Subject: Ball mounter for 300 mm wafers

We run a wafer packaging line and need a machine that puts flux on a wafer's pads and sets one solder ball on each. Reflow is done elsewhere. We expect to take 20 machines a year.

Wafers are 300 mm across and 0.775 mm thick. They come and go in two 25-slot front-opening pods, 8 kg when full. The ports must follow SEMI E15.1, E57, E62 and E63, with pod seats 900 mm above the floor and 505 mm apart. The first product uses 0.3 mm balls, each to land within 0.05 mm of its pad's centre. Please include tooling for our set-up wafer: dies on a 20 mm grid, 2 mm streets, one pad in the middle of each whole die. We need at least 15 wafers an hour. Operators change product tooling from the front aisle.

The machine has to fit a space 4.1 m long, 2.0 m deep and 2.5 m high, everything included, and weigh no more than 4.2 t. It is moved over the clean-room floor without a crane. The room is at 20 to 25 °C. Open wafers need filtered air around them, and solvent vapour must leave through our 89 mm exhaust tube from the ceiling.

We supply 200 V three-phase, up to 4 kW, and dry air at 0.5 MPa. The electrics follow IEC 60204-1. Opening a door, window or hatch that operators use must stop the motion, and an emergency stop must not drop a wafer.

The maker has a general machine-building shop with sheet-metal, welding, turning and large milling departments. Its suppliers cover castings, forgings, mouldings, extrusions, technical ceramics, gears, springs, plating, circuit boards and standard automation parts.

# The design

**What the wafer and the floor ask for**

Fifteen wafers an hour allow 240 s each. A ball may miss its pad's centre by 0.05 mm, so wafer and tooling must be seen together and corrected for every wafer. At the 4.2 t limit, four castors would carry 1,050 kg each on average. Those low enough for the 85 mm under the frame bear 1,200 kg, which an uneven load may exceed, so the machine is moved on loose skates. Ten levelling feet carry the machine once it stands. The working loads are small: a blade pressing flux, a pod being docked, and a stage that starts and stops. Stiffness and flatness set the sizes more than strength does.

**Two masks instead of one**

A suction plate with a hole for each pad could set every ball at once. But it must lie parallel to a 300 mm wafer within a fraction of a ball, and a ball that sticks to it is a missing ball. A mask lets each ball drop by itself, so I choose masks.

One mask can't do both jobs. Balls of 0.3 mm need a foil about as thick, so that only one fits in each opening. Flux printed through a 0.3 mm opening in such a foil has an area ratio of 0.3 / (4 × 0.3) = 0.25 and would stay in the opening. A 0.05 mm foil gives 1.5. The flux mask is therefore 0.05 mm thick and the ball mask 0.3 mm.

Polyimide ribs hold the ball foil 0.075 mm off the wafer, clear of flux that is at most 0.05 mm high. A seated ball then ends 0.075 mm below the foil's top. The ball openings are 0.35 mm, which lets a ball stray 0.025 mm and leaves the other half of the tolerance to alignment and heat.

**One stage for the whole trip**

The robot could carry the wafer from a flux chuck to a ball chuck. It would have to release and grip a wafer with wet flux, and the ball station lies 2,210 mm from its axis, while the stretched arm reaches just under 760 mm. Instead, one vacuum chuck takes the wafer from loading to flux and on to balls, 1,520 mm in all, on a slide with 1,540 mm of travel. Y, Z and angle are stacked on it.

The stage lifts 99.2 mm to reach the mask. That gap lets two cameras, 74 mm high over their lenses, slide between wafer and mask and look both up and down. They have about 15 mm below them and 10 mm above. The lowered wafer also passes under the station walls' arches with 18 mm to spare.

**Printing the flux**

A 320 mm polyurethane blade at 60° covers the wafer with 10 mm over at each end. I set 20 N per 100 mm, which is 64 N. A 20 mm cylinder at 0.5 MPa gives 157 N, and a regulator trims it to a load cell's reading. An aluminium plate around the wafer, level with its face, carries the foil where the blade comes down, 185 mm from the axis. Two blades print in alternate directions. End locks hold them up when the air is off.

Afterwards a cloth on two rollers wipes the mask's underside. A suction bar draws flux and solvent through the cloth, and a pipe behind its parking place carries the vapour to the exhaust.

**Keeping loose balls together**

A full-width brush would push balls across the whole mask and lose them at its ends. I use a 100 mm disc with six felt sweepers set askew. Turning clockwise, their faces move inward and hold the balls in a pool 30 mm across, while a gantry carries the disc over the wafer.

New balls come down the disc's hollow shaft. A sliding valve could crush a 0.3 mm ball, so the balls heap up and stop in a level 3 mm passage until a puff of air rolls a dose on. A nozzle on the head sucks up what is left. It stands 4 mm over the mask when the sweepers touch and 1 mm at the lower stop.

**Two pods within one arm's reach**

With the blade held square to a docked pod, the wrist must stand 260 mm along and 252.5 mm across from the robot's axis, 362 mm away. Two 200 mm links reach 398 mm with the elbow at its stop, 10° short of straight, so the robot needs no track. Links of 180 mm would fall short. The lift travels 300 mm for slots spread over 240 mm.

The blade is alumina, 3 mm thick. Between wafers at 10 mm pitch that leaves 6.2 mm to share above and below. Aluminium of the same thickness would sag about five times as far under the wafer.

Each pod sits on three pins and is docked by a crank through half a turn. A 2 N m motor on a 35 mm crank gives 57 N. An 8 kg pod needs 8 N even at a friction of 0.1, far more than a ball rail has, so that is ample. At both ends the crank is on dead centre, so the pod can't push it back.

**A heavy bed in a light house**

Stage and stations stand on one 60 mm steel bed of about 1.14 t: (2,310 × 1,245 − 1,720 × 260) × 60 mm³ at 7.85 kg/dm³. It rests on four girders of 100 mm tube. Posts of 50 mm tube carry roof and skin, so a leaning operator doesn't load the bed directly.

At the masks, hinged doors like the loader's would swing almost 0.7 m into the aisle at every product change. Two sliding windows leave at least 838 mm clear in front of either mask. Two thumb screws hold each mask down at the front. A rear pair would stand 885 mm behind the front skin, beyond an arm's length, so two spring plungers press on the frame there. A chamfer on the frame lifts their pins as the mask slides in.

**Making twenty a year**

At this volume most shapes come from saw, laser, press brake and mill. The frame is welded, its bed pads milled level after stress relief. Skins are 1.5 mm stainless with 20 mm folds for stiffness. Station walls are milled from plate, with soles and mask ledges cut in one set-up.

Mask frames are one exception. Milled from plate, 77% of each would be chips (570² / 650²), so they are sand-cast in A356 with 2° of draft, then milled on faces and edges. Drip trays are vacuum-formed with 10° of draft. Window tracks, sash bars and blade holders have one section throughout and are sawn from extrusions.

Servos, ball screws, rails, slides, cameras, prealigner, filter units and controls are bought.

**Order of assembly**

The frame is welded and machined, then bed, rails and stage go on. Station walls, cameras, cleaner, blades and ball head follow, and the masks go in when the heads are on. Next come control panel, robot and the bench-built ports. Roof, front, windows and doors follow. Rear, end and service panels stay off until the wiring is done, and the port cowls close the machine.

**Check against the brief**

- **Space:** met with the loader doors shut; while they open, they swing 0.68 m into the aisle, beyond the 2.0 m depth. The buyer must be asked whether they may; if not, they must become sliding doors. The machine is 3.69 m long over the port tables (limit 4.1 m), 1.81 m deep with its supply cable (2.0 m), and 2.22 m high at the exhaust duct (2.5 m).
- **Mass:** 3.7 t by estimate, to be weighed.
- **Moving without a crane:** to be tested. The bed's middle lies 355 mm to the right of the frame's, so the load is uneven, and castors of 1,200 kg might be overloaded at the mass limit. Stronger ones would be too tall for the 85 mm under the frame. The machine is therefore jacked on to four machine skates, which are supplied with it and taken away afterwards. Each is rated at 2,100 kg, half of 4.2 t, so that two could bear it all. Jacks and skates bear on the foot bars through 10 mm steel pads no wider than the bars, because the skin hangs 5 mm lower. With skates 100 mm high, the feet, which reach 77 mm below the bars, hang 100 + 10 − 77 = 33 mm off the floor.
- **Ports:** met on seat height (900 mm) and pitch (505 mm). The other dimensions still have to be checked against SEMI E15.1, E57, E62 and E63. Pod exchange is to be tested.
- **Placement within 0.05 mm:** to be tested. Ball play uses half of it. Over the room's 5 K a steel foil outgrows the wafer by 14 × 10⁻⁶ × 5 × 133 = 0.01 mm at the outermost pads, which leaves 0.015 mm. What the aluminium frame adds has to be worked out.
- **Fifteen an hour:** to be tested. Stage travel takes 7.6 s at 400 mm/s, a print 3.4 s, and fifteen 300 mm sweeps at 200 mm/s 22.5 s. About 200 s remain for handling, alignment and ball recovery.
- **Tooling from the front:** to be tested. The set-up wafer's tooling is drawn: both foils have one opening in the middle of each whole die, and the ribs follow the streets. Both masks slide out through the windows. Only the front clamps are worked by hand, and they stand 665 − 220 = 445 mm behind the front skin, within an arm's length. The rear plungers let the frame slide out by itself. The test must also show that their 2 × 30 N and the frame's 8 kg keep the flux mask down while the cloth presses from below.
- **Supplies:** 3 kW is an estimate, to be measured. The blade force is met: 64 N / 314 mm² = 0.2 MPa, of 0.5 MPa supplied. The exhaust is 89 mm.
- **Stops:** six guard switches and two stop buttons act on a safety relay. The vacuum ejectors that grip wafers branch off ahead of the air dump valve, so grip should stay. Both are to be tested, as is conformity with IEC 60204-1.
- **Clean air and vapour:** not met at the ball station; the rest is to be tested. Two filter units serve loader and flux station. The front of the ball station's roof is taken by its refill hatches, and the model has no unit for this station. It needs one before release, on top of the roof behind the hatches, because the head's lift motor sweeps the space below. There its outlet can only start behind the ioniser bar, in line with the wafer's rear edge. How its air is led forward to the wafer under the mask, and its cable through the roof, has to be worked out; whether the air reaches the wafer has to be tested.

Other weak spots come from my own trade-offs and are still open. Each blade stops only 2 mm past the wafer's edge, though 22 mm past the last opening; if flux left there spoils the next print, the slide needs more stroke. The recovery nozzle reaches 142 mm to the right of centre, so the last pool must be left further in. Felt can charge the balls, which the ioniser bar must prevent; if it can't, the sweepers must be made conductive. The M3 holes for the pod lock's actuator are drilled 8 mm deep into the dock plate's 10 mm top, which leaves little metal under the pod; the holes must become shallower or the top thicker.

design.py (build123d, millimetres) builds the pieces and their assembly, and ends with product, the parts list, where each made piece names the folder of its shop programs. Part 1 of 8:

FILE: design.py
"""Micro ball mounter for 300 mm wafers: two load ports, wafer robot, stage, flux printer and rotary ball head."""
import math
from collections import defaultdict, namedtuple
from contextlib import contextmanager, nullcontext

from build123d import *


# ---- Sizes: x runs from the port wall, y from the front skin, z from the floor ----
LENGTH, DEPTH, HEIGHT = 3200, 1700, 1700
TRACK_Y = 665  # the wafer's path, midway between the ports
LOAD_X, FLUX_X, BALL_X = 1130, 1780, 2650  # the stage's three stations
BED_TOP, CHUCK_TOP, MASK_Z = 600, 961, 1061
WAFER_D, WAFER_T = 300, 0.775  # SEMI M1

# Metric screws
PITCH = {3: 0.5, 4: 0.7, 5: 0.8, 6: 1, 8: 1.25, 10: 1.5, 12: 1.75, 16: 2}
CLEARANCE = {3: 3.4, 4: 4.5, 5: 5.5, 6: 6.6, 8: 9, 10: 11, 12: 13.5}
COUNTERBORE = {3: 6.5, 4: 8, 5: 9.5, 6: 11, 8: 14, 10: 17.5, 12: 20}
CAP_HEAD = {3: (5.5, 2.5), 4: (7, 3), 5: (8.5, 4), 6: (10, 5), 8: (13, 6), 10: (16, 8), 12: (18, 10)}  # ISO 4762: head, key
BUTTON_HEAD = {3: (5.7, 1.65, 2), 4: (7.6, 2.2, 2.5), 5: (9.5, 2.75, 3), 6: (10.5, 3.3, 4)}  # ISO 7380: head, height, key
SCREW_LENGTHS = (6, 8, 10, 12, 16, 20, 25, 30, 35, 40, 45, 50, 55, 60, 65, 70, 80, 90, 100)

# Catalogue units
Rail = namedtuple("Rail", "width high pitch screw sink top gap block_w block_l steel_l holes thread deep")
RAILS = {20: Rail(20, 17.5, 60, 5, 8.5, 30, 4.6, 44, 77.5, 50.5, (36, 32), 5, 6),
         25: Rail(23, 22, 60, 6, 9, 40, 5.5, 48, 84, 58, (35, 35), 6, 8),
         30: Rail(28, 26, 80, 8, 12, 45, 6, 60, 97.4, 70, (40, 40), 8, 10)}
Servo = namedtuple("Servo", "name square circle screw pilot flange shaft reach body torque")
SERVO_100 = Servo("Servo 100W", 40, 46, 4, 30, 5, 8, 25, 82, 0.32)
SERVO_100_BRAKE = Servo("Brake servo 100W", 40, 46, 4, 30, 5, 8, 25, 115, 0.32)
SERVO_200 = Servo("Servo 200W", 60, 70, 5, 50, 7.5, 14, 30, 80, 0.64)
SERVO_400_BRAKE = Servo("Brake servo 400W", 60, 70, 5, 50, 7.5, 14, 30, 136, 1.27)
SERVO_750 = Servo("Servo 750W", 80, 90, 6, 70, 8, 19, 35, 112, 2.39)
SERVO_AMPS = {SERVO_100: 0.9, SERVO_100_BRAKE: 0.9, SERVO_200: 1.6, SERVO_400_BRAKE: 2.6, SERVO_750: 4.4}
COUPLINGS = {8: (25, 32, 8), 14: (40, 44, 10), 19: (49, 59, 17)}  # by motor shaft: outside, length, screw end
BELL = {8: 65, 14: 80, 19: 96}  # by motor shaft: length of the bearing and coupling housing
BEARING_WALL, SCREW_END = 18, 34  # from the housing's face: the angular contact pair, and the screw's end
Slide = namedtuple("Slide", "width top axis floor slider screw lead foot_screw foot_y holes thread")
SLIDE_60 = Slide(60, 45, 22, 8, 60, 12, 10, 4, 12, (40, 30), 5)
LIFT_SLIDE = SLIDE_60._replace(lead=5)  # so that the brake holds three times the weight
SLIDE_86 = Slide(86, 66, 32, 10, 80, 15, 10, 5, 13.5, (46, 46), 6)
SLIDE_WALL, SLIDE_END = 8, 12
BallScrew = namedtuple("BallScrew", "d lead nut nut_l flange flange_t flats circle angle screw axis top")
SCREW_25 = BallScrew(25, 25, 47, 57, 74, 12, 56, 60, 30, 6, 44, 80)
SCREW_16 = BallScrew(16, 5, 28, 50, 48, 10, 40, 38, 45, 5, 32, 55)
NUT_SEAT, BUFFER, EAR = 18, 6, 12  # half the nut bracket's length; bumper on each support; height of a support's feet
Air = namedtuple("Air", "bore square body holes screw rod reach thread stroke")
PIN_CYLINDER = Air(16, 29, 55, 18, 3, 8, 12, 4, 20)
BLADE_CYLINDER = Air(20, 35.5, 77, 22, 4, 10, 26, 6, 40)
AIR_MPA, PUSH_IN = 0.5, 14  # and the height of the cylinders' fittings
SERVO_SOCKET = (22, 8, 31)  # width, height, and place from the motor's back
SERVO_TURN = {"stage Y": 180, "stage Z": 90, "flux cameras": -90, "ball cameras": -90, "squeegee Y": -90, "head Y": -90, "head Z": 90}  # brings the socket to the cable
TIGHT, SLIP, LEAD_IN = 0.02, 0.04, 0.5  # interference of pressed seats, play of spigots, and their chamfer
RING_TIGHT, HUB_SLIP = 0.01, 0.02  # a ground shaft under inner rings, and under the hubs that slide on
PILOT_D, STATOR_PILOT_D, PILOT_H, RAIL_SHOULDER = 30, 50, 3, 4
GEAR_MOTOR_D, GEAR_MOTOR_L, GEAR_MOTOR_HOLES, GEAR_MOTOR_FLANGE, ENCODER_CAP = 36, 70, 46, 4, (30, 6)
GEAR_SHAFT_D, GEAR_SHAFT_FLAT, GEAR_SHAFT_L = 8, 3.5, 24
TORQUE_D, TORQUE_H, TORQUE_FOOT_CIRCLE, TORQUE_TOP_CIRCLE = 110, 85, 75, 65

# Frame
SKIN, FOLD = 1.5, 20  # panel thickness and depth of its folds
INSET = SKIN + FOLD  # the frame's faces behind the skin
BASE_TUBE, POST_TUBE, PANEL_TUBE, BATTEN_TUBE = (100, 100, 8), (50, 50, 3), (50, 50, 5), (50, FOLD, 3)
BASE, POST = BASE_TUBE[0], POST_TUBE[0]
TUBE_CORNER, WELD_VENT = 1.5, 5  # outside radius in walls; the hole in each tube that welds close
SILL_Z, GIRDER_Z, ROOF_T = 150, 480, 3
FRAME_FOOT, FRAME_TOP = SILL_Z - BASE / 2, HEIGHT - ROOF_T
SILL_TOP, GIRDER_TOP, ROOF_RAIL_Z = SILL_Z + BASE / 2, GIRDER_Z + BASE / 2, FRAME_TOP - POST / 2
BASE_IN, POST_IN = INSET + BASE / 2, INSET + POST / 2
BAY_X = (790, 1950, LENGTH - BASE_IN)  # legs under the bed
ROBOT_SILL_X = 260
X_GAUGE = 460
GIRDER_Y = (175, TRACK_Y - X_GAUGE / 2, TRACK_Y + X_GAUGE / 2, 1290)
BED_X, BED_Y, BED_T, BED_PAD = (800, 3110), (90, 1335), 60, (2200, 60, 10)
BED_MID = (BAY_X[0] + BAY_X[2]) / 2
BED_SCREW_X, BED_EYES = (-1060, 0, 960), ((-800, 800), (-500, 600))
TRACK_MID, X_STROKE, X_RAIL = (LOAD_X + BALL_X) / 2, 1540, 1880
TRENCH, RAIL_SEAT, DRIP_TRAY = ((-830, 890), 260), (X_RAIL + 20, 50, 35), (1160, 310, 30)
DRIP_WALL, DRIP_DRAFT = 2.5, 10
ROBOT_X, ROBOT_FLOOR_Z, ROBOT_FLOOR_T = 440, 120, 12
ALIGNER_Y, ALIGNER_Z, ALIGNER_X = 1250, 760, 260
PANEL_POST_X, PANEL_TOP = (1000, 2300), 1500
# Feet
FOOT_X = (120, 717, 920, 1975, 3035)
FLOOR_PLATE, SMALL_FLOOR_PLATE, FOOT_BAR = (220, 140, 8), (100, 140, 8), ((FOOT_X[0] - 35, FOOT_X[-1] + 35), 70, 15)
# Seams of the skin
SKIRT, WAIST, SEAM = 80, 550, 2  # lower edge, level seam, gap
CORNER = 107
DOOR_END, CONSOLE_END = 785, 1240
SERVICE_PITCH = (LENGTH - CORNER - CONSOLE_END) / 3
REAR_PANELS = 3
REAR_PITCH = (LENGTH - 2 * CORNER) / REAR_PANELS
WINDOW_SILL_Z, WINDOW_HEAD_Z = 810, 1667
WINDOW_SPAN = (CONSOLE_END + POST / 2, LENGTH - CORNER - POST / 2)
PORT_PITCH = 505  # SEMI E15.1

# Wafer stage
X_BLOCKS, X_SCREW_Y, X_NUT = 220, 330, 170
SCALE, SCALE_Y, SCALE_Z = (X_STROKE + 80, 15, 1.6), (X_GAUGE + RAIL_SEAT[1]) / 2, BED_TOP + 20  # on the rear rail's seat
SADDLE, SADDLE_T, RIB = (400, (-270, 370)), 25, (30, 15)
Y_STROKE, Y_RAIL, Y_GAUGE, Y_BLOCKS, Y_SCREW_X, Y_NUT = 30, 316, 340, 200, -70, 135
Y_TABLE = (400, 320, 20)
Z_STROKE, Z_RAIL, Z_GAUGE, Z_BLOCKS, Z_NUT = 100, 280, 130, 90, 62
Z_WIDTH, Z_PLATE, Z_COLUMN = 180, 20, 366
SADDLE_Z = BED_TOP + SCREW_25.top
READ_HEAD, READ_GAP = (50, 16, SADDLE_Z - SCALE_Z + 10), 0.8
Y_TABLE_Z = SADDLE_Z + SADDLE_T + SCREW_16.top
Z_FACE_X = Z_PLATE / 2 + SCREW_16.top
Z_LOW = Y_TABLE_Z - (Z_RAIL + Z_STROKE) / 2  # the middle of the lift's blocks, lowered
CHUCK_T, CHUCK_FLANGE, CHUCK_GROOVES = 25, (344, 12), (30, 60, 100, 120, 140)  # the grooves' radii
HUB_H, HUB_D, HUB_BORE, HUB_FLANGE = 46, 100, 20, (210, 10)
CHUCK_SHIM = (10, 5.3, 0.5)  # one under each of the chuck's screws, peeled until the chuck is parallel to the masks
LIFT_TABLE_T = 15
LIFT_TABLE_Z = CHUCK_TOP - CHUCK_T - HUB_H - TORQUE_H - LIFT_TABLE_T
SURROUND = 400
PIN_CIRCLE, PIN_D, PIN_HOLE, PIN_PLATE_T, PIN_SUNK = 170, 5, 6, 6, 1
PIN_GUIDE, PIN_BUSH = (6, 50), (12, 19)  # two shafts in ball bushings keep the pins clear of their holes
CHAIN_Y, CHAIN_W, CHAIN_T, CHAIN_R, CHAIN_WALL, CHAIN_SPARE = 425, 48, 23, 55, 2.5, 30
CHAIN_H, CARRIER_T, CHAIN_TOOTH = 2 * CHAIN_R + CHAIN_T, 2.5, ((-52, -28), 8, (2, 3.5))  # the fixed end's strain relief

# Flux and ball stations, about the wafer's axis
WALL_IN, WALL_T, WALL_TOP, WALL_Y, WALL_TOE = 350, 40, 1130, (-520, 610), (40, 30)
WALL_X, WALL_SEAT = WALL_IN + WALL_T / 2, 3
ARCH_Y, ARCH_TOP = (-410, 480), 980
MASK, MASK_BAR = 650, (40, 30)  # each foil is stretched to 35 N/cm while it is bonded to its frame
FLUX_FOIL, BALL_FOIL = 0.05, 0.3  # hard stainless
DIE_PITCH, FLUX_OPENING, BALL_OPENING, MARK_Y = 20, 0.3, 0.35, -20  # for balls of 0.3; the flux openings have an area ratio of 1.5
MASK_GAP, STREET = 0.075, 2  # the ribs under the ball mask: higher than a dot of flux, a quarter of a ball
OVERTRAVEL = 3  # stroke that is left when a blade or the sweepers touch the mask
PRINT_START = 185  # a blade comes down this far from the wafer's axis, over the mask support
MASK_LEDGE, MASK_LIP, MASK_CLAMPS, MASK_RAIL, MASK_CORNER, CAST_DRAFT = (300, 15), (34, 12), 440, 700, 20, 2
SLIDER_Z = 1014  # camera and cleaner slides on the walls
CAMERA_PARK, CAMERA_STROKE, CAMERA_PITCH, CAMERA = -270, 300, 200, (44, 50, 60)
CLEANER_PARK, CLEANER_STROKE, CLEANER_W, CLEANER_ROLLS, ROLL_D, ROLL_Z = 290, 460, 340, 68, 40, 1022
TRAY_Z, TRAY_T, CHEEK_T, FOOT_T = 974, 20, 10, 12
CLOTH_T, CLOTH_SQUEEZE, BRAKE_WASHER, BRAKE_GAP = 0.5, 0.2, (19, 8.4, 0.3), 1.5
CLOTH_W, ROLLER_D, ROLLER_BORE, ROLLER_PIN = WAFER_D + 10, 20, (GEAR_SHAFT_D + 0.03, 16), (12, 1)  # the thumb pin's thread
ROLLER = (-CLOTH_W / 2, CLEANER_W / 2 - BRAKE_GAP)  # with its thumb pin out, a roller slides off its other journal and lifts away
SUCTION_HOSE, SUCTION_BORE, SUCTION_ELBOW = 12, 8, (17, 29, 24)  # the elbow's body, drop and reach
SUCTION_TOP = MASK_Z - ROLL_Z - CLOTH_T + CLOTH_SQUEEZE
SOLVENT_BAR, SOLVENT_BAR_AT, SOLVENT_JETS = (8, 4), (-16, 28.3), (0.8, 16, 20)  # the jets' size, number and pitch
SOLVENT_TANK, SOLVENT_TANK_AT, TANK_PORTS = (76, 200), ((FLUX_X + BALL_X) / 2, 160), ((-11, 22), (11, 22))
SLIDER_FACE = WALL_IN - SLIDE_60.top - FOOT_T
FUME_PIPE, FUME_BEND, FUME_HOLES = (60, 2), 90, (20, 10, 32)  # the intake holes' size, number and pitch
FUME_RISER, FUME_LEVELS, FUME_PLUG = (1500, 1085), (1070, 1420, HEIGHT + 90), (10, 10)  # behind the parked cloth, over the station, in the duct; the plug's head and spigot
TRAP_BOSS, TRAP_Z, TRAP, TRAP_PORTS = (24, 14, 20), 1250, (40, 200), (30, 185)  # the places of the air inlet and the suction port
GANTRY_STROKE, GANTRY_RAIL = 400, 480
BRIDGE_Z, BRIDGE = WALL_TOP + SLIDE_86.top, ((-WALL_X - 35, WALL_X + 75), 120, 20)
CHAIN_SHELF, CHAIN_SHELF_X, CHAIN_SHELF_Z = (60, (-70, 290), 6), WALL_IN + WALL_T + 30, BRIDGE_Z - 1 - CHAIN_H
BLADE, BLADE_ANGLE, BLADE_Y, BLADE_RODS, BLADE_ROD_D = (320, 34, 8), 60, 34, 200, 12
HOLDER_TOP = BRIDGE_Z - 26
BLADE_SCREWS = [(x, 23) for x in (-130, 0, 130)]
BLADE_TIP = MASK_Z + FLUX_FOIL + BLADE_CYLINDER.stroke - OVERTRAVEL
BEAM, BEAM_PARK, ADAPTER_W, ADAPTER_T = (60, 100), 430, 70, 14
ADAPTER_TOP = BEAM[1] / 2 + CHAIN_H + 1
HEAD_STROKE, HEAD_SLIDER_Z, SPINDLE_OUT = 50, 1338, 50
DISC, DISC_HUB, POOL_D, SWEEPER, SWEEPERS = (100, 10), (30, 16), 30, (38, 6, 13), 6
SHAFT_D, SHAFT_BORE, SHAFT_L, SHAFT_FLAT = 12, 6, 238, 5.5
SHAFT_FOOT_D, SHAFT_FOOT_FLAT, SHAFT_FOOT_Z = 15, 7, -4  # the end that the disc's hub slips onto
NOSE_Z, HOUSING_H, HOLLOW_MOTOR = 30, 150, (56, 55, 47)  # the nose, above the disc's top
SPINDLE_BEARING, SPINDLE_LIP, TIE_EAR = (28, 8), 16, (48, 6)  # 6001, the shoulder over the upper one; the ear's tie place and thickness
BALL_ROW = (15.4, (2, 6))
WAVE_WASHER_OD = 27.6  # outer diameter
WAVE_WASHER_ID = 23  # inner diameter
WAVE_WASHER_T = 0.3  # sheet thickness
WAVE_WASHER_HIGH = 1.4  # working height, as drawn
SPACER_L = HOUSING_H - SPINDLE_LIP - 2 * SPINDLE_BEARING[1] - WAVE_WASHER_HIGH
SPINDLE_SEATS = [(z, z + SPINDLE_BEARING[1]) for z in (NOSE_Z, NOSE_Z + SPINDLE_BEARING[1] + SPACER_L)]
DISC_TOP = MASK_Z + BALL_FOIL + HEAD_STROKE - OVERTRAVEL + SWEEPER[2] + DISC[1]
FEEDER, FEEDER_Z, DOSE_D, DOSE_Z, DOSE_RUN = (60, 32, 32), SHAFT_L + 12, 3, 13, 16  # the level passage's bore, height and length
HOPPER, HOPPER_THREAD, HOPPER_NOSE, HOPPER_DRILL = (44, 70), (12, 8, 1), 11.8, (20, 11)  # the drill that leaves the hopper's funnel, and the height of its rim
NOSE_CAP_T, RECOVERY_X, RECOVERY_EAR, RECOVERY_JAR, NOZZLE_GAP = 2, -58, 16, (24, 50), 1  # the gap is over the mask, with the head at its lower stop

# Wafer robot and prealigner
LINK, LINK_H, LINK_GAP, LINK_FLOOR, LID_T = 200, 72, 4, 8, 2
UPPER_ARM_W, FOREARM_W = (112, 80), (80, 72)  # at root and tip
ARM_ANGLE, ROBOT_LIFT, ROBOT_RAISED = 100, 300, 55
BLADE_LOW, BLADE_REACH, ROBOT_BLADE_T, HAND = 915, 360, 3, (130, 60, 20)
HAND_Z = BLADE_LOW - ROBOT_BLADE_T - HAND[2]
SHOULDER_Z = HAND_Z - 2 * (LINK_H + LINK_GAP)
ROBOT_BASE, ROBOT_CAN_D, ROBOT_CAN_X, ROBOT_TOP = (270, 12), 220, 30, 700
CAN_T, CAN_NOTCH = 2, ((105, 129), 30)  # the notch's angles and height
SPINE_X, SPINE, ROBOT_SLIDER_Z = 107, (15, 90), 345
COLUMN_WALL, COLUMN_FOOT_H, COLUMN_CAP_T, CABLE_POST, CABLE_POST_AT = 10, 60, 12, (10, 250), (12, 94)
COLUMN_FOOT_T = 30
JOINT_D, JOINT_FLAT, JOINT_BEARING, JOINT_BOSS_H, JOINT_LOW = 25, 12, (37, 7), 46, 18  # 6805; wires and hose pass under the lower one
JOINT_SPACER_L = JOINT_BOSS_H - JOINT_LOW - 2 * JOINT_BEARING[1]
WIRE_WAY, LOOM_BUSHES = (75, 14, 15), ((20, 6.4), (8, 4.6))  # hole and bore of the bushes at shoulder and elbow
JOINT_BORE, BELL_MOUTH, WIRE_WAY_SEAL_T = 8, (23, 10, 30), 0.5  # the mouth's diameter, depth and blend
COLUMN_SPIGOT, COLUMN_PIN, BLADE_SEAL = (92, 20), (5, 20), (4, 1)  # the O-ring's bore and cord
ARM_MOTOR, ARM_MOTOR_X = (42, 38, 33), 70
BELT_TAKE_UP, MOTOR_SLOTS = 5, ((6, 3.5), (3.5, LINK_FLOOR + 0.5))  # width and depth for the screws' heads and shanks
BELT_Z, BELT_W, BELT_T, PULLEY_D = 53, 9, 1.2, (18.3, 45.1)  # 3 mm pitch, 20 and 48 teeth
BLADE_PORT, BLADE_PADS, BLADE_COVER_T = HAND[0] - 35 - BLADE_REACH, ((38, -44), (38, 44), (-60, 0)), 0.5
ALIGNER, ALIGNER_TOP, ALIGNER_FEET = (180, (-80, 220), 150), 955, ((-81, -55), (-81, 195), (81, 70))

# Load ports: x from the bulkhead's outer face, y from the port's middle
PORT_W, PORT_TOP, BULKHEAD_T, PORT_SHEET = 470, 1410, 15, 1.5
PORT_FACE, BULKHEAD_W = SKIN - BULKHEAD_T, PORT_W - 2 * PORT_SHEET
LOAD_HEIGHT, POD_FACE, DOCK_STROKE = 900, 166, 70  # SEMI E15.1
PORT_DOOR, PORT_DOOR_Z, PORT_DOOR_T = (365, 307), LOAD_HEIGHT + 166.5, 20  # SEMI E62
KEY_PITCH, DOOR_PIN_D, DOOR_PINS = 258, 9, ((-70, 105), (70, -105))  # SEMI E62
POD_PIN_D, POD_PINS = 12, ((80, -115), (80, 115), (-120, 0))  # SEMI E57
POD_X = -POD_FACE - 0.5 - DOCK_STROKE
BEZEL, TRIM_W, BEZEL_Z = 31, 21, 1264
INDICATOR, INDICATOR_Z, LAMPS, LAMP_PITCH, LAMP = (374, 56), 1320, 9, 38, (16, 22)
TABLE_L, TABLE_W, TABLE_Z, TABLE_R, DECK_T = 476, 456, (765, 860), 40, 10
COWL, COWL_CHAMFER, COWL_PILLARS = (228, 424), (78, 60), (270, 745)
BRACE_Y, BRACE_T = 150, 12
DOCK, DOCK_CHAMFER, DOCK_CAM_Y, DOCK_RAIL_Y = ((-165, 150), 380, 34), 10, 60, -40
POD_LOCK_X, POD_LOCK, LOCK_ACTUATOR, LOCK_SCREW_SINK = 50, (26, 10, 4), (44, 30, 18), 7
SEAT_SENSORS, SEAT_SENSOR, SEAT_LEADS = ((100, 75), (100, -75), (-100, 60)), (8, (-24, 2)), (DOCK[0][1] - 14, 120)  # they see the pod's base only when it lies on all three pins
CAM_R, CAM_T, CAM_PIN = DOCK_STROKE / 2, 12, 10
OPENER_STROKE, OPENER_SLIDE_Y, OPENER_Z, OPENER_ARM_T = 360, -60, 700, 12
SHELF, SHELF_Z, OPENER_RAIL, OPENER_RAIL_Y, OPENER_BLOCK_X = ((25, 205), (-36, 95)), 735, 160, -22, 75
PEDESTAL, PEDESTAL_Z, KEY_CRANK, KEY_HUB = (15, 80, 195), SHELF_Z + RAILS[20].top, 30, 24
MAPPER, MAPPER_Z = (8, 24), 166  # its barrel behind the door, and its height over the door's middle
KEY_FILLET = 0.5  # at both ends of the latch key's stem
BOARD_T, BOARD_POST, POST_HOLE = 1.6, 15, 4
LAMP_BOARD, LAMP_BOARD_POSTS = (372, 44), ((-165, 0), (19, 0), (165, 0))
PORT_BOARD, PORT_BOARD_AT, PORT_BOARD_POSTS = (160, 100), (110, 590), (148, 88)
KEY_PAD_X, KEY_PAD_Y, POD_SENSOR_Z = 42 - TABLE_L, (-205, -160), 1382
LOOM_Z, DOOR_LOOP_Y, CAM_LOOP_Y, CAM_HOLE_Z, FEED_HOLE = 800, -184, 114, 500, (165, 245)  # ways of the port's cables
LOOM_GROMMET, FEED_GROMMET = (28, 24), (45, 40)  # hole and bore
# Pods, about the wafers' axis at the load height
POD_W, POD_H, POD_BACK, POD_CHAMFER, POD_WALL, POD_FRAME = 380, (10, 332), -172, (98, 120), 4, (400, (4, 343), 26)

# Control panel behind the rear skin
PANEL, PANEL_Z, PANEL_Y = (1400, 860, 3), 1070, GIRDER_Y[-1] + BASE / 2 + POST
DRIVE, LARGE_DRIVE, DRIVE_HOLES, DRIVE_PITCH, DRIVE_ROW = (60, 168, 170), (70, 168, 180), 156, 90, 270
DIN_RAIL, DIN_ROW, DIN_SECTION = 1200, -20, (35, 27, 7.5)  # EN 60715
ISOLATOR, ISOLATOR_HOLE, ISOLATOR_SHAFT, ISOLATOR_SQUARE, BREAKER_DRIVE = (66, 12), 22, 8, 6, (18, 14, 8)  # the drive's diameter, and its lengths in and on the breaker
DUCT, DUCT_ROWS, DUCT_SLOT = (1220, 50, 60), (130, -150), (10, 20)  # the slots' width and pitch
COMPUTER, MANIFOLD, AIR_UNIT, INLET, LOWER_ROW = (300, 180, 110), (190, 70, 75), (130, 70, 64), (44, 90, 55), -300
CABINET_W, CABINET_T, CABINET_BACK = PANEL[0] + 4, 2, DEPTH - 4 - PANEL_Y  # the panel is its front wall, and the rear skin its doors
CABINET_FLOOR, CABINET_HEAD = PANEL_Z - PANEL[1] / 2 - 6, (PANEL_TOP + 75, FRAME_TOP - 2)  # cables and clean air come in over the panel's edge
FLOOR_NOTCHES, SUPPLY_HOLE = (((-600, -390), 90), ((410, 470), 70)), (70, (580, 188))  # from the panel's middle
CABINET_FAN, CABINET_FAN_Y = (125, 148, 55), 190  # cut-out, flange, depth
DIN_DEVICES = {"Main breaker": (72, 90, 78), "Terminal row": (102, 60, 45), "Drive breaker": (54, 90, 78), "Drive contactor": (45, 80, 100),
               "Branch breaker": (36, 90, 78), "Control supply": (85, 125, 135), "Small motor drive": (90, 100, 110),
               "Machine controller": (310, 100, 85), "Fuse module": (70, 100, 85), "Safety relay": (90, 100, 120)}  # width, height, depth

# Cable ways
CABLE_TRAY, SHORT_TRAY_L, LANE, TIE_PITCH, TIE_HOLE = (DEPTH - 2 * (INSET + POST), 120, 20), 800, 24, 100, 5
TIE_SPAN, TIE_SLACK = 140, 1  # the most between two ties of a straight run, and its slack there
ROOF_TRAY_X, ROOF_TRAY_L, FLOOR_TRAY_X, SHORT_TRAY_AT = 1210, 1520, 145, (640, 1480)
PANEL_WINDOW = ((20, 180), (-330, -215))
RING_T, DOOR_BOND_X, DOOR_BOND_Z, DOOR_BOND_DROP = 0.8, 190, (960, 390), 130  # a ring terminal's thickness; the doors' earth straps
LACING_TUBE, FRONT_LACING_Y, FRONT_LACING_Z, REAR_LACING_Y = (20, 20, 2), 60, 1625, 1250
LOADER_BAY, PROCESS_BAY = (INSET + POST, DOOR_END + 3), (DOOR_END + 3 + POST, LENGTH - INSET - POST)  # between the front posts

# Skin
FOLD_BACK = 56  # the folds stop short of the battens
TALL_ROWS, LOW_ROWS = (260, 1520), (120, 510)  # screw heights
TAPE_W, TAPE_T = 9, 1  # the foam tape on which acrylic grows and shrinks against metal
PORT_WALL_Y = (TRACK_Y - (PORT_PITCH + PORT_W) / 2 - 1, TRACK_Y + (PORT_PITCH + PORT_W) / 2 + 1)
APRON_TOP, HEADER_Z = WINDOW_SILL_Z + 29, WINDOW_HEAD_Z - 29
VENT, VENT_PITCH, VENTS = (110, 8), (140, 22), (6, 6)
# Loader doors
HINGE, HINGE_LEAF, HINGE_OUT, HINGE_HOLES = (54, 72), 3, 6, (17, 46)
HINGE_X = CORNER + 1
HINGE_STRIP = (22, 4)
UPPER_HINGES, LOWER_HINGES, DOOR_BUMPERS = (642, 1120, 1605), (175, 455), (1118, 300)
DOOR_X = (HINGE_X + 1.5, DOOR_END - 3)
DOOR_WINDOW, DOOR_LATCH, DOOR_PULL = ((333, 655), (1172, 1541)), ((705, 769), (1054, 1184)), ((612, 762), (457, 502))
DOOR_POCKET, CONSOLE_POCKET, POCKET_DEEP, LOT_CARD = ((375, 591), (950, 1155)), ((925, 1135), (935, 1110)), 22, (122, 90)
# Operator console
SCREEN, BUTTON_PLATE, LEDGE = ((874, 1212), (1375, 1627)), ((866, 1208), (1245, 1345)), ((825, 1205), (1184, 1206), 28)
BUTTON_X, BUTTON_PITCH, BUTTON_Z, STOP_AT, END_STOP_AT = 895, 32, (1312, 1277), (1165, 1294), (91, 1537)
BUTTON_ROWS = ("Green", "Amber", "Amber", "Amber", "Red", "Green", "White"), ("Green", "Red", "Amber", "White", "Amber", "Red", "Green")
BUTTON_D, BUTTON_DEEP, BUTTON_PINS, BUTTON_BOARD = 16, 22, (7.6, 7.6), (224, 64)
BUTTON_PLACES = [((k - 3) * BUTTON_PITCH, z - sum(BUTTON_Z) / 2) for z in BUTTON_Z for k in range(7)]  # on the board
CORD_HOLE = (935, 962)
# Sliding windows
WINDOW_X, TRACK, TONGUE, JAMB_T = (1243, LENGTH), (45, 20), (4, 6, 21), 12
SASH_W, SASH_T, SASH_RAIL, SASH_STILE, PANE_T, PANE_BITE = 975, 18, 50, 28, 5, 7
SASH_PLAY, PANE_PLAY = 1, 0.5  # under the upper track, and in the glazing groove
GLIDE, GLIDE_PROUD, GLIDE_LIP = (7, 8.5), 0.5, 1.5  # the liner on which a sash runs; it snaps in behind the lips of the rail's groove
SASH_H, TRACK_L = WINDOW_HEAD_Z - WINDOW_SILL_Z - TRACK[1] - SASH_PLAY - 2 * GLIDE_PROUD, WINDOW_X[1] - WINDOW_X[0] - 2 * JAMB_T
SLOT_COVER, SASH_HANDLE, SASH_HANDLE_Z = (16, 3.5, 17), (100, 32, 10), 1162
SLOT_UNDERCUT, SLOT_COVER_WALL = 0.4, 0.7  # the cover's legs spring into a dovetail
# Roof
ROOF_SEAMS, ROOF_FOLD, FILTER_UNIT, FILTER_INLET = (980, 2060), 40, (575, 180), 232
HEAD_NOTCHES = (((-560, -350), 85), *(((x - 10, x + 10), ROOF_FOLD) for x in (seam - sum(PANEL_POST_X) / 2 for seam in ROOF_SEAMS)))  # in the cabinet's head
FILTER_AT = ((420, 720), (1620, 760))
HATCH, HATCH_BAR, HATCH_PANE, HATCH_X, HATCH_Y, HATCH_OPEN = (520, 535), (25, 25, 3), 4, (2360, 2886), 562, 61
HATCH_BACK, HATCH_HINGES, KERB_H = 150, 340, HATCH_PANE + TAPE_T + HATCH_BAR[1]
HATCH_Z, HATCH_GLAZING = HEIGHT + KERB_H + HINGE_OUT, ((HATCH_BACK - 14 - HATCH[1] / 2, HATCH[1] / 2 - 11), HATCH[0] - 22)
ROOF_BOX, ROOF_BOX_AT, ROOF_LAMPS, BUZZER = (190, 140, 115), (1275, 220), (-40, 35), (100, 125, 1460, 195)
AIR_RISER, EXHAUST, EXHAUST_FLANGE_Z, GAUGE = (18, 450, 1121, 300), (89, 520, 780, 1400), 2120, (100, 60, 2095)
RISER_FOOT, RISER_WALL, RISER_THREAD, RISER_STAY = 40, 3, (14, 10, 1.5), 60  # its end under the roof
GAUGE_BOSS = (18, 14, 15)  # outside, length, spigot
IONISER, IONISER_Y = (600, 30, 60), 800
TOWER, TOWER_AT = (30, 75, 24), (328, 1590)

# Walls that are tapped right through
TAPPED_WALLS = {**dict.fromkeys(("Long roof rail", "End roof rail"), POST_TUBE[2]), "Panel post": PANEL_TUBE[2],
                **dict.fromkeys(("Batten", "Hinge batten", "Door batten", "Console batten", "Window batten", "Port wall batten", "Short batten", "Window bar"), BATTEN_TUBE[2]),
                **dict.fromkeys(("Hinge strip", "Lower hinge strip"), HINGE_STRIP[1]),
                "Mounting panel": PANEL[2], "Console panel": SKIN, "Flux roof": ROOF_T, "Hatch back rail": HATCH_BAR[2], "Chain shelf": CHAIN_SHELF[2], "Roof nut": 5}


# ---- Features ----
UP, DOWN, LEFT, RIGHT, FRONT, REAR = (0, 0, 1), (0, 0, -1), (-1, 0, 0), (1, 0, 0), (0, -1, 0), (0, 1, 0)
CUT = Mode.SUBTRACT
HOLES = defaultdict(dict)  # piece: {(kind, diameter, depth, mouth, way): place}, in the piece's coordinates
SOCKETS = defaultdict(dict)  # bought piece: {mouth: (size, place)}


def span(size):
    """A size lies evenly about the origin; a pair gives the two ends."""
    return tuple(sorted(size)) if isinstance(size, tuple) else (-size / 2, size / 2)


def grid(along, across, centre=(0, 0)):
    return [(centre[0] + u, centre[1] + v) for u in sorted({*span(along)}) for v in sorted({*span(across)})]


def polar(radius, angle):
    return radius * math.cos(math.radians(angle)), radius * math.sin(math.radians(angle))


def circle(diameter, count, start=45):
    return [polar(diameter / 2, start + 360 * k / count) for k in range(count)]


def block(x, y, z, mode=Mode.ADD):
    ends = [span(x), span(y), span(z)]
    with Locations(tuple(low for low, _ in ends)):
        Box(*(high - low for low, high in ends), align=Align.MIN, mode=mode)


def pull(sketch, along, axis, mode):
    """Extrudes a sketch along an axis; the sketch's x and y are the other two axes, in their order."""
    low, high = span(along)
    plane = {"X": Plane.YZ.offset(low), "Y": Plane.XZ.offset(-high), "Z": Plane.XY.offset(low)}[axis]
    extrude(plane * sketch, amount=high - low, dir=plane.z_dir, mode=mode)


def rod(d, along, at=((0, 0),), axis="Z", mode=Mode.ADD):
    with BuildSketch(mode=Mode.PRIVATE) as section:
        with Locations(*at):
            Circle(d / 2)
    pull(section.sketch, along, axis, mode)


def bore(d, along, at=((0, 0),), axis="Z"):
    rod(d, along, at, axis, CUT)


def ring(outside, inside, along, axis="Z"):
    rod(outside, along, axis=axis)
    bore(inside, along, axis=axis)


def slab(u, v, along, radius, axis="Z", mode=Mode.ADD, at=((0, 0),)):
    """A rectangle with round corners, extruded."""
    (u0, u1), (v0, v1) = span(u), span(v)
    with BuildSketch(mode=Mode.PRIVATE) as section:
        with Locations(*[(a + (u0 + u1) / 2, b + (v0 + v1) / 2) for a, b in at]):
            RectangleRounded(u1 - u0, v1 - v0, radius)
    pull(section.sketch, along, axis, mode)


def outline(corners):
    """Corners (u, v) or (u, v, radius), in the open sketch."""
    Polygon(*[corner[:2] for corner in corners], align=None)
    for u, v, radius in (corner for corner in corners if len(corner) == 3):
        fillet(vertices().sort_by_distance((u, v, 0))[0], radius)


def prism(corners, along, axis="Z", mode=Mode.ADD):
    with BuildSketch(mode=Mode.PRIVATE) as section:
        outline(corners)
    pull(section.sketch, along, axis, mode)


def folded(line, thickness, along, axis="Z", radius=None, mode=Mode.ADD):
    """Bent sheet: one face follows the line, and the metal lies to its left."""
    radius = radius or thickness
    points = [Vector(*point) for point in line]
    normals = [Vector(UP).cross((b - a).normalized()) for a, b in zip(points, points[1:])]
    face, back = [], []
    for point, before, after in zip(points, normals[:1] + normals, normals + normals[-1:]):
        inner = point + (before + after) * (thickness / (1 + before.dot(after)))
        turn = before.cross(after).Z
        radii = [(), ()] if abs(turn) < 1e-6 else [(radius + thickness,), (radius,)][::1 if turn > 0 else -1]
        face.append((point.X, point.Y, *radii[0]))
        back.append((inner.X, inner.Y, *radii[1]))
    prism(face + back[::-1], along, axis, mode)


def box_tube(section, along, axis="Z"):
    width, high, wall = section
    slab(width, high, along, TUBE_CORNER * wall, axis)
    slab(width - 2 * wall, high - 2 * wall, along, (TUBE_CORNER - 1) * wall, axis, CUT)


def turned(profile, mode=Mode.ADD):
    """A profile of (radius, z), revolved about z."""
    with BuildSketch(Plane.XZ, mode=Mode.PRIVATE) as section:
        outline(profile)
    revolve(section.sketch.faces(), Axis.Z, mode=mode)


def hexagon(flats, along, mode=Mode.ADD):
    prism(circle(flats / math.cos(math.radians(30)), 6, 0), along, mode=mode)


def core_size(d, pitch):
    return round(d - pitch + 0.01, 1)


def stud(d, length, pitch=None):
    """Profile of a threaded end under a shoulder at z = 0, from the axis on: chamfer, thread and relief."""
    pitch = pitch or PITCH[d]
    root, relief = d / 2 - 0.7 * pitch, max(2 * pitch, 1.4)
    return [(0, -length), (root, -length), (d / 2, 0.7 * pitch - length), (d / 2, -relief), (root, -relief), (root, 0)]


def pilot(d, inside, z, way=1):
    """A chamfered spigot on the face at z, for a bore of the diameter d."""
    radius, tip = (d - SLIP) / 2, z + way * PILOT_H
    turned([(inside / 2, z), (radius, z), (radius, tip - way * LEAD_IN), (radius - LEAD_IN, tip), (inside / 2, tip)])


def screw_holes(name):
    """The clearance holes, counterbores, reamed and tapped holes that the fastenings below give this piece."""
    patterns = defaultdict(list)
    for (kind, diameter, depth, *_), place in HOLES[name].items():
        if kind != "core" or "bought" not in PIECES[name]:
            patterns[diameter, depth].append(place)
    for (diameter, depth), places in patterns.items():
        with Locations(*places):
            Cylinder(diameter / 2, depth, align=(Align.CENTER, Align.CENTER, Align.MAX), mode=CUT)


def sockets(name):
    """The sockets and terminal openings that the harnesses below give this unit: (diameter, depth) or (width, height, depth).
    In all but the smallest stands a contact carrier or support tube."""
    for (*size, depth), place in SOCKETS[name].values():
        for scale, top, mode in ((1, 0, CUT), (0.6, -1, Mode.ADD))[:1 + (min(size) > 5)]:
            with Locations(place * Pos(0, 0, (top - depth) / 2)):
                if len(size) == 1:
                    Cylinder(scale * size[0] / 2, depth + top, mode=mode)
                else:
                    Box(size[0] - (1 - scale) * size[1], scale * size[1], depth + top, mode=mode)


# ---- Standard parts and catalogue units ----


def make_cap_screw(d, length):
    head, key = CAP_HEAD[d]
    with BuildPart() as piece:
        turned([(0, -length), (0.4 * d, -length), (d / 2, 0.1 * d - length), (d / 2, 0), (head / 2, 0), (head / 2, 0.9 * d), (head / 2 - 0.1 * d, d), (0, d)])
        hexagon(key, (0.45 * d, d), CUT)
    return piece.part


def make_button_screw(d, length):
    head, high, key = BUTTON_HEAD[d]
    with BuildPart() as piece:
        rod(head, (0, high))
        fillet(piece.edges().sort_by(Axis.Z)[-1], 0.8 * high)
        rod(d, (-length, 0))
        hexagon(key, (0.3 * high, high), CUT)
    return piece.part


def make_set_screw(d, length):
    with BuildPart() as piece:
        turned([(0, -length), (0.3 * d, -length), (d / 2, 0.2 * d - length), (d / 2, 0), (0, 0)])
        hexagon(d / 2, (-d / 2, 0), CUT)
    return piece.part


def rail_bar(size, length, play=0, mode=Mode.ADD):
    rail = RAILS[size]
    side, waist, high = rail.width / 2 + play, 0.36 * rail.width + play, rail.high
    half = [(side, 0), (side, 0.45 * high), (waist, 0.58 * high), (waist, 0.68 * high), (side, 0.8 * high), (side, high + play)]
    prism(half + [(-u, v) for u, v in half[::-1]], length, "X", mode)


def rail_block(size):
    rail = RAILS[size]
    block(rail.steel_l, rail.block_w, (rail.gap, rail.top))
    block(rail.block_l, rail.block_w - 1.5, (rail.gap, rail.top - 1.5))  # end caps with their wipers
    rail_bar(size, rail.block_l, 0.05, CUT)
    rod(6, (0, rail.block_l / 2 + 5), [(0, rail.top - 6)], "X")  # grease nipple


def servo_case(motor):
    encoder = 18 - motor.body
    slab(motor.square, motor.square, (encoder, 0), 3)
    slab(2.6 * motor.screw, 2.6 * motor.screw, (encoder, -motor.flange), 1, mode=CUT, at=circle(motor.circle + 2, 4))  # room for the screws
    rod(motor.square - 6, (-motor.body, encoder))
    rod(motor.pilot - SLIP, (0, 2.5))
    wide, high, z = SERVO_SOCKET  # one socket for power, encoder and brake
    slab(wide, wide, (motor.square / 2, motor.square / 2 + high), 2, "Y", at=[(0, z - motor.body)])
    sockets(f"{motor.name} case")
    bore(motor.shaft + 0.1, (-0.75 * motor.body - 0.1, 3))


def servo_shaft(motor):
    rod(motor.shaft, (-0.75 * motor.body, motor.reach))


def bellows_coupling(shaft):
    outside, length, screw_end = COUPLINGS[shaft]
    waves = [(outside / 2 - 3 * (k % 2), length * (0.32 + 0.045 * k)) for k in range(9)]
    turned([(screw_end / 2, 0), (outside / 2, 0), *waves, (outside / 2, length), (shaft / 2, length), (shaft / 2, 0.6 * length), (shaft / 2 + 1, 0.55 * length), (screw_end / 2, 0.45 * length)])
    for end in (0, 0.75 * length):  # each hub's slit and clamp screw
        block(1, (0, outside / 2), (end, end + 0.25 * length), CUT)
        seat = [((shaft + outside) / 4, end + 0.125 * length)]
        bore(0.18 * outside, (0.15 * outside, outside), seat, "X")
        rod(0.16 * outside, (0.15 * outside, 0.25 * outside), seat, "X")
        rod(0.1 * outside, 1, seat, "X")


def bearing_bell(motor, start, axis):
    """Housing of a screw's fixed bearings and coupling, with the motor's seat at its far end."""
    end = start + BELL[motor.shaft]
    block((start, end), motor.square, (0, axis + motor.square / 2))
    bore(motor.pilot, (start + BEARING_WALL, end), [(0, axis)], "X")
    block((start + BEARING_WALL, end - 12), 0.6 * motor.pilot, (axis, axis + motor.square), CUT)  # way to the clamp screws
    bore(COUPLINGS[motor.shaft][2] + 0.06, (start, end), [(0, axis)], "X")


def slide_body(slide, stroke, motor):
    half = (stroke + slide.slider) / 2
    block((-half - SLIDE_END, half + BEARING_WALL), slide.width, (0, slide.axis + 10))
    block(2 * half, slide.width - 2 * SLIDE_WALL, (slide.floor, slide.top), CUT)
    bearing_bell(motor, half, slide.axis)
    bore(COUPLINGS[motor.shaft][2] + 0.06, (-half - 10, -half), [(0, slide.axis)], "X")


def slide_screw(slide, stroke, motor):
    half = (stroke + slide.slider) / 2
    rod(slide.screw, 2 * half - 0.1, axis="X")
    rod(COUPLINGS[motor.shaft][2], (-half - 9, half + SCREW_END), axis="X")


def slide_carriage(slide):
    block(slide.slider, slide.width - 2 * SLIDE_WALL - 0.1, (slide.floor + 0.05, slide.top))
    bore(slide.screw + 0.1, slide.slider, [(0, slide.axis)], "X")


def nut_ends(screw):
    """The ball nut's tail and flange face, from the middle of its bracket."""
    return NUT_SEAT + screw.flange_t - screw.nut_l, NUT_SEAT + screw.flange_t


def ball_screw(screw, stroke, motor):
    tail, face = nut_ends(screw)
    start, end = tail - stroke / 2 - BUFFER, face + stroke / 2 + BUFFER
    rod(screw.d, (start + 0.05, end - 0.05), axis="X")
    rod(COUPLINGS[motor.shaft][2], (start - 16, end + SCREW_END), axis="X")


def ball_nut(screw):
    tail, face = nut_ends(screw)
    rod(screw.flange, (NUT_SEAT, face), axis="X")
    block((NUT_SEAT, face), screw.flange, screw.flats, Mode.INTERSECT)
    rod(screw.nut - SLIP, (tail, NUT_SEAT), axis="X")
    rod(6, (0, screw.flange / 2 + 7), [(NUT_SEAT + screw.flange_t / 2, 0)], "Y")  # grease nipple
    bore(screw.d + 0.1, (tail, face), axis="X")


def nut_bracket(screw):
    block(2 * NUT_SEAT, screw.flange, (-screw.flats / 2 - 2, screw.top - screw.axis))
    bore(screw.nut, 2 * NUT_SEAT, axis="X")


def fixed_support(screw, motor):
    block((0, BELL[motor.shaft]), motor.square + 30, (0, EAR))
    bearing_bell(motor, 0, screw.axis)
    rod(screw.nut, (-BUFFER, 0), [(0, screw.axis)], "X")  # urethane bumper
    bore(screw.d + 2, (-BUFFER, 0), [(0, screw.axis)], "X")


def free_support(screw, motor):
    block((-20, 0), screw.nut + 38, (0, EAR))
    block((-20, 0), screw.nut + 8, (0, screw.axis + screw.nut / 2 + 4))
    rod(screw.nut, (0, BUFFER), [(0, screw.axis)], "X")  # urethane bumper
    bore(screw.d + 2, (0, BUFFER), [(0, screw.axis)], "X")
    bore(COUPLINGS[motor.shaft][2] + 0.06, (-20, 0), [(0, screw.axis)], "X")


def air_barrel(air):
    slab(air.square, air.square, (-air.body, 0), 3)
    bore(air.rod + 0.1, (-12, 0))
    bore(air.bore, (-20 - air.stroke, -12))
    ports = [(0, -6), (0, 6 - air.body)]
    rod(9, (air.square / 2, air.square / 2 + PUSH_IN), ports, "Y")  # push-in fittings with throttles
    bore(4, (air.square / 2 + 2, air.square / 2 + PUSH_IN), ports, "Y")


def air_rod(air):
    rod(air.rod, (-12 - air.stroke, air.reach))
    rod(air.bore - 0.1, (-20 - air.stroke, -12 - air.stroke))


def push_in_fitting():
    rod(5, (-4, 0))
    hexagon(9, (0, 16))
    bore(2.5, (-4, 16))
    bore(4, (4, 16))


def grommet(seat, inside, wall, lips=(1.5, 1.5)):
    """It lines a hole of the diameter `seat` in a wall under z = 0, with a lip on each face."""
    rod(seat, (-wall, 0))
    for lip, face, way in zip(lips, (0, -wall), (1, -1)):
        rod(seat + 2 * lip, (face, face + way * 1.5))
    bore(inside, (-wall - 2, 2))


def make_servo_100w_case():
    with BuildPart() as piece:
        servo_case(SERVO_100)
        screw_holes("Servo 100W case")
    return piece.part


def make_servo_100w_shaft():
    with BuildPart() as piece:
        servo_shaft(SERVO_100)
    return piece.part


def make_brake_servo_100w_case():
    with BuildPart() as piece:
        servo_case(SERVO_100_BRAKE)
        screw_holes("Brake servo 100W case")
    return piece.part


def make_brake_servo_100w_shaft():
    with BuildPart() as piece:
        servo_shaft(SERVO_100_BRAKE)
    return piece.part


def make_servo_200w_case():
    with BuildPart() as piece:
        servo_case(SERVO_200)
        screw_holes("Servo 200W case")
    return piece.part


def make_servo_200w_shaft():
    with BuildPart() as piece:
        servo_shaft(SERVO_200)
    return piece.part


def make_brake_servo_400w_case():
    with BuildPart() as piece:
        servo_case(SERVO_400_BRAKE)
        screw_holes("Brake servo 400W case")
    return piece.part


def make_brake_servo_400w_shaft():
    with BuildPart() as piece:
        servo_shaft(SERVO_400_BRAKE)
    return piece.part


def make_servo_750w_case():
    with BuildPart() as piece:
        servo_case(SERVO_750)
        screw_holes("Servo 750W case")
    return piece.part


def make_servo_750w_shaft():
    with BuildPart() as piece:
        servo_shaft(SERVO_750)
    return piece.part


def make_coupling_8():
    with BuildPart() as piece:
        bellows_coupling(8)
    return piece.part


def make_coupling_14():
    with BuildPart() as piece:
        bellows_coupling(14)
    return piece.part


def make_coupling_19():
    with BuildPart() as piece:
        bellows_coupling(19)
    return piece.part


def make_gear_motor_case():
    with BuildPart() as piece:
        rod(GEAR_MOTOR_D, (-GEAR_MOTOR_L, 0))
        slab(GEAR_MOTOR_HOLES + 10, GEAR_MOTOR_D + 2, (-GEAR_MOTOR_FLANGE, 0), 8)
        rod(ENCODER_CAP[0], (-GEAR_MOTOR_L - ENCODER_CAP[1], 0))
        bore(GEAR_SHAFT_D + 0.1, (-20, 0))
        screw_holes("Gear motor case")
        sockets("Gear motor case")
    return piece.part


def make_gear_motor_shaft():
    with BuildPart() as piece:
        rod(GEAR_SHAFT_D, (-19.9, GEAR_SHAFT_L))
        block((-GEAR_SHAFT_D, -GEAR_SHAFT_FLAT), GEAR_SHAFT_D, (10, GEAR_SHAFT_L), CUT)
    return piece.part


def make_torque_motor_stator():
    with BuildPart() as piece:
        ring(TORQUE_D, 20, (0, TORQUE_H - 4))
        bore(80.1, (30, TORQUE_H))
        pilot(STATOR_PILOT_D, STATOR_PILOT_D - 6, 0, -1)
        screw_holes("Torque motor stator")
    return piece.part


def make_torque_motor_rotor():
    with BuildPart() as piece:
        ring(80, 20, (30.05, TORQUE_H))
        pilot(PILOT_D, 20, TORQUE_H)
        screw_holes("Torque motor rotor")
    return piece.part


# ---- Frame ----


def make_long_sill():
    with BuildPart() as piece:
        box_tube(BASE_TUBE, LENGTH - 2 * INSET, "X")
        bore(18, (-BASE / 2, 0), [(x - LENGTH / 2, 0) for x in FOOT_X])
        screw_holes("Long sill")
    return piece.part


def make_cross_member():
    with BuildPart() as piece:
        box_tube(BASE_TUBE, DEPTH - 2 * (INSET + BASE), "Y")
        bore(WELD_VENT, (-BASE, 0))
        screw_holes("Cross member")
    return piece.part


def make_base_leg():
    with BuildPart() as piece:
        box_tube(BASE_TUBE, (0, GIRDER_Z - SILL_Z - BASE))
        bore(WELD_VENT, (0, BASE), [(0, BASE)], "X")
    return piece.part


def make_base_top_rail():
    with BuildPart() as piece:
        box_tube(BASE_TUBE, BAY_X[2] - BAY_X[0] + BASE, "X")
        screw_holes("Base top rail")
    return piece.part


def make_bed_girder():
    with BuildPart() as piece:
        box_tube(BASE_TUBE, BAY_X[2] - BAY_X[0] - BASE, "X")
        bore(16, (0, BASE / 2), [(x, 0) for x in BED_SCREW_X])
    return piece.part


def make_bed_pad():  # machined level after welding
    with BuildPart() as piece:
        block(*BED_PAD[:2], (0, BED_PAD[2]))
        screw_holes("Bed pad")
    return piece.part


def make_loader_post():
    with BuildPart() as piece:
        box_tube(POST_TUBE, (0, FRAME_TOP - POST - SILL_TOP))
        bore(WELD_VENT, (0, BASE), [(0, BASE)], "X")
    return piece.part


def make_process_post():
    with BuildPart() as piece:
        box_tube(POST_TUBE, (0, FRAME_TOP - POST - GIRDER_TOP))
        bore(WELD_VENT, (0, BASE), [(0, BASE)], "X")
    return piece.part


def make_long_roof_rail():
    with BuildPart() as piece:
        box_tube(POST_TUBE, LENGTH - 2 * INSET, "X")
        screw_holes("Long roof rail")
    return piece.part


def make_end_roof_rail():
    with BuildPart() as piece:
        box_tube(POST_TUBE, DEPTH - 2 * (INSET + POST), "Y")
        bore(WELD_VENT, (-POST, 0))
        screw_holes("End roof rail")
    return piece.part


def batten_tube():
    box_tube(BATTEN_TUBE, (0, FRAME_TOP - FRAME_FOOT - 2), "Y")


def make_batten():  # backs a seam of the skin
    with BuildPart() as piece:
        batten_tube()
        screw_holes("Batten")
    return piece.part


def make_hinge_batten():
    with BuildPart() as piece:
        batten_tube()
        screw_holes("Hinge batten")
    return piece.part


def make_door_batten():
    with BuildPart() as piece:
        batten_tube()
        screw_holes("Door batten")
    return piece.part


def make_console_batten():
    with BuildPart() as piece:
        batten_tube()
        screw_holes("Console batten")
    return piece.part


def make_window_batten():
    with BuildPart() as piece:
        batten_tube()
        screw_holes("Window batten")
    return piece.part


def make_port_wall_batten():
    with BuildPart() as piece:
        batten_tube()
        screw_holes("Port wall batten")
    return piece.part


def make_short_batten():
    with BuildPart() as piece:
        box_tube(BATTEN_TUBE, (0, WINDOW_SILL_Z - POST / 2 - FRAME_FOOT), "Y")
        screw_holes("Short batten")
    return piece.part


def make_window_bar():  # sill and lintel of the process opening
    with BuildPart() as piece:
        box_tube(BATTEN_TUBE, WINDOW_SPAN[1] - WINDOW_SPAN[0], "X")
        screw_holes("Window bar")
    return piece.part


def make_port_post():  # the load ports' bolting face (SEMI E63)
    with BuildPart() as piece:
        block(BASE, (0, FRAME_TOP - FRAME_FOOT - 2), FOLD)
        screw_holes("Port post")
    return piece.part

def make_robot_floor():
    with BuildPart() as piece:
        block((ROBOT_SILL_X + BASE / 2 - ROBOT_X, BAY_X[0] - BASE / 2 - ROBOT_X), 500, (-ROBOT_FLOOR_T, 0))
        screw_holes("Robot floor")
    return piece.part


def make_aligner_post():
    with BuildPart() as piece:
        box_tube(BASE_TUBE, (0, ALIGNER_Z - 10 - SILL_TOP))
        bore(WELD_VENT, (0, BASE), [(0, BASE)], "X")
    return piece.part


def make_aligner_shelf():
    with BuildPart() as piece:
        slab(200, (-90, 230), (-10, 0), 10)
        bore(30, (-10, 0))
        screw_holes("Aligner shelf")
    return piece.part


def make_panel_post():
    with BuildPart() as piece:
        box_tube(PANEL_TUBE, (0, PANEL_TOP - GIRDER_Z + BASE / 2))
        screw_holes("Panel post")
    return piece.part


def make_foot_bar():  # under a sill, tapped for its feet; jacks and skates bear on it
    with BuildPart() as piece:
        block(*FOOT_BAR[:2], (0, FOOT_BAR[2]))
        screw_holes("Foot bar")
    return piece.part


def drip_pan(inset, top):
    """The tray's outer form, or with `inset` the room in it."""
    length, width, high = DRIP_TRAY
    less = 2 * (inset + (high - inset) * math.tan(math.radians(DRIP_DRAFT)))
    with BuildPart(mode=Mode.PRIVATE) as pan:
        with BuildSketch(Plane.XY.offset(inset)):
            RectangleRounded(length - less, width - less, 30 - inset)
        extrude(amount=top - inset, taper=-DRIP_DRAFT)
        fillet(pan.edges().group_by(Axis.Z)[0], 10 - inset)
    return pan.part


def make_drip_tray():  # catches what falls through the trench, and slides out behind the end panel
    with BuildPart() as piece:
        add(drip_pan(0, DRIP_TRAY[2]))
        add(drip_pan(DRIP_WALL, DRIP_TRAY[2] + 1), mode=CUT)
    return piece.part


def make_cable_tray():
    with BuildPart() as piece:
        cable_tray(CABLE_TRAY[0])
    return piece.part


def make_short_cable_tray():
    with BuildPart() as piece:
        cable_tray(SHORT_TRAY_L)
    return piece.part


def make_roof_cable_tray():
    with BuildPart() as piece:
        cable_tray(ROOF_TRAY_L)
        (x, y), root = (AIR_RISER[3] - DEPTH / 2, ROOF_TRAY_X - AIR_RISER[2]), CABLE_TRAY[1] / 2 - 3 * SKIN
        block(tuple(x + end for end in span(RISER_STAY + 4 * SKIN)), (root, y), (0, CABLE_TRAY[2]), CUT)
        slab(RISER_STAY, (root - y - 4, RISER_STAY / 2), (0, SKIN), 4, at=[(x, y)])  # a flat tab, which stays the air riser against a knock
        bore(AIR_RISER[0] + 0.2, (0, SKIN), [(x, y)])
    return piece.part


def make_loader_lacing_bar():  # cables are tied along it
    with BuildPart() as piece:
        box_tube(LACING_TUBE, LOADER_BAY, "X")
    return piece.part


def make_process_lacing_bar():
    with BuildPart() as piece:
        box_tube(LACING_TUBE, PROCESS_BAY, "X")
    return piece.part


def make_rear_lacing_bar():
    with BuildPart() as piece:
        box_tube(LACING_TUBE, (INSET, LENGTH - INSET), "X")
        screw_holes("Rear lacing bar")
    return piece.part


def make_earth_stud():
    with BuildPart() as piece:
        turned([(0, 0), (7, 0), (7, 3), (3, 3), (3, 16), (0, 16)])
        hexagon(10, (4.2, 9.2))
    return piece.part
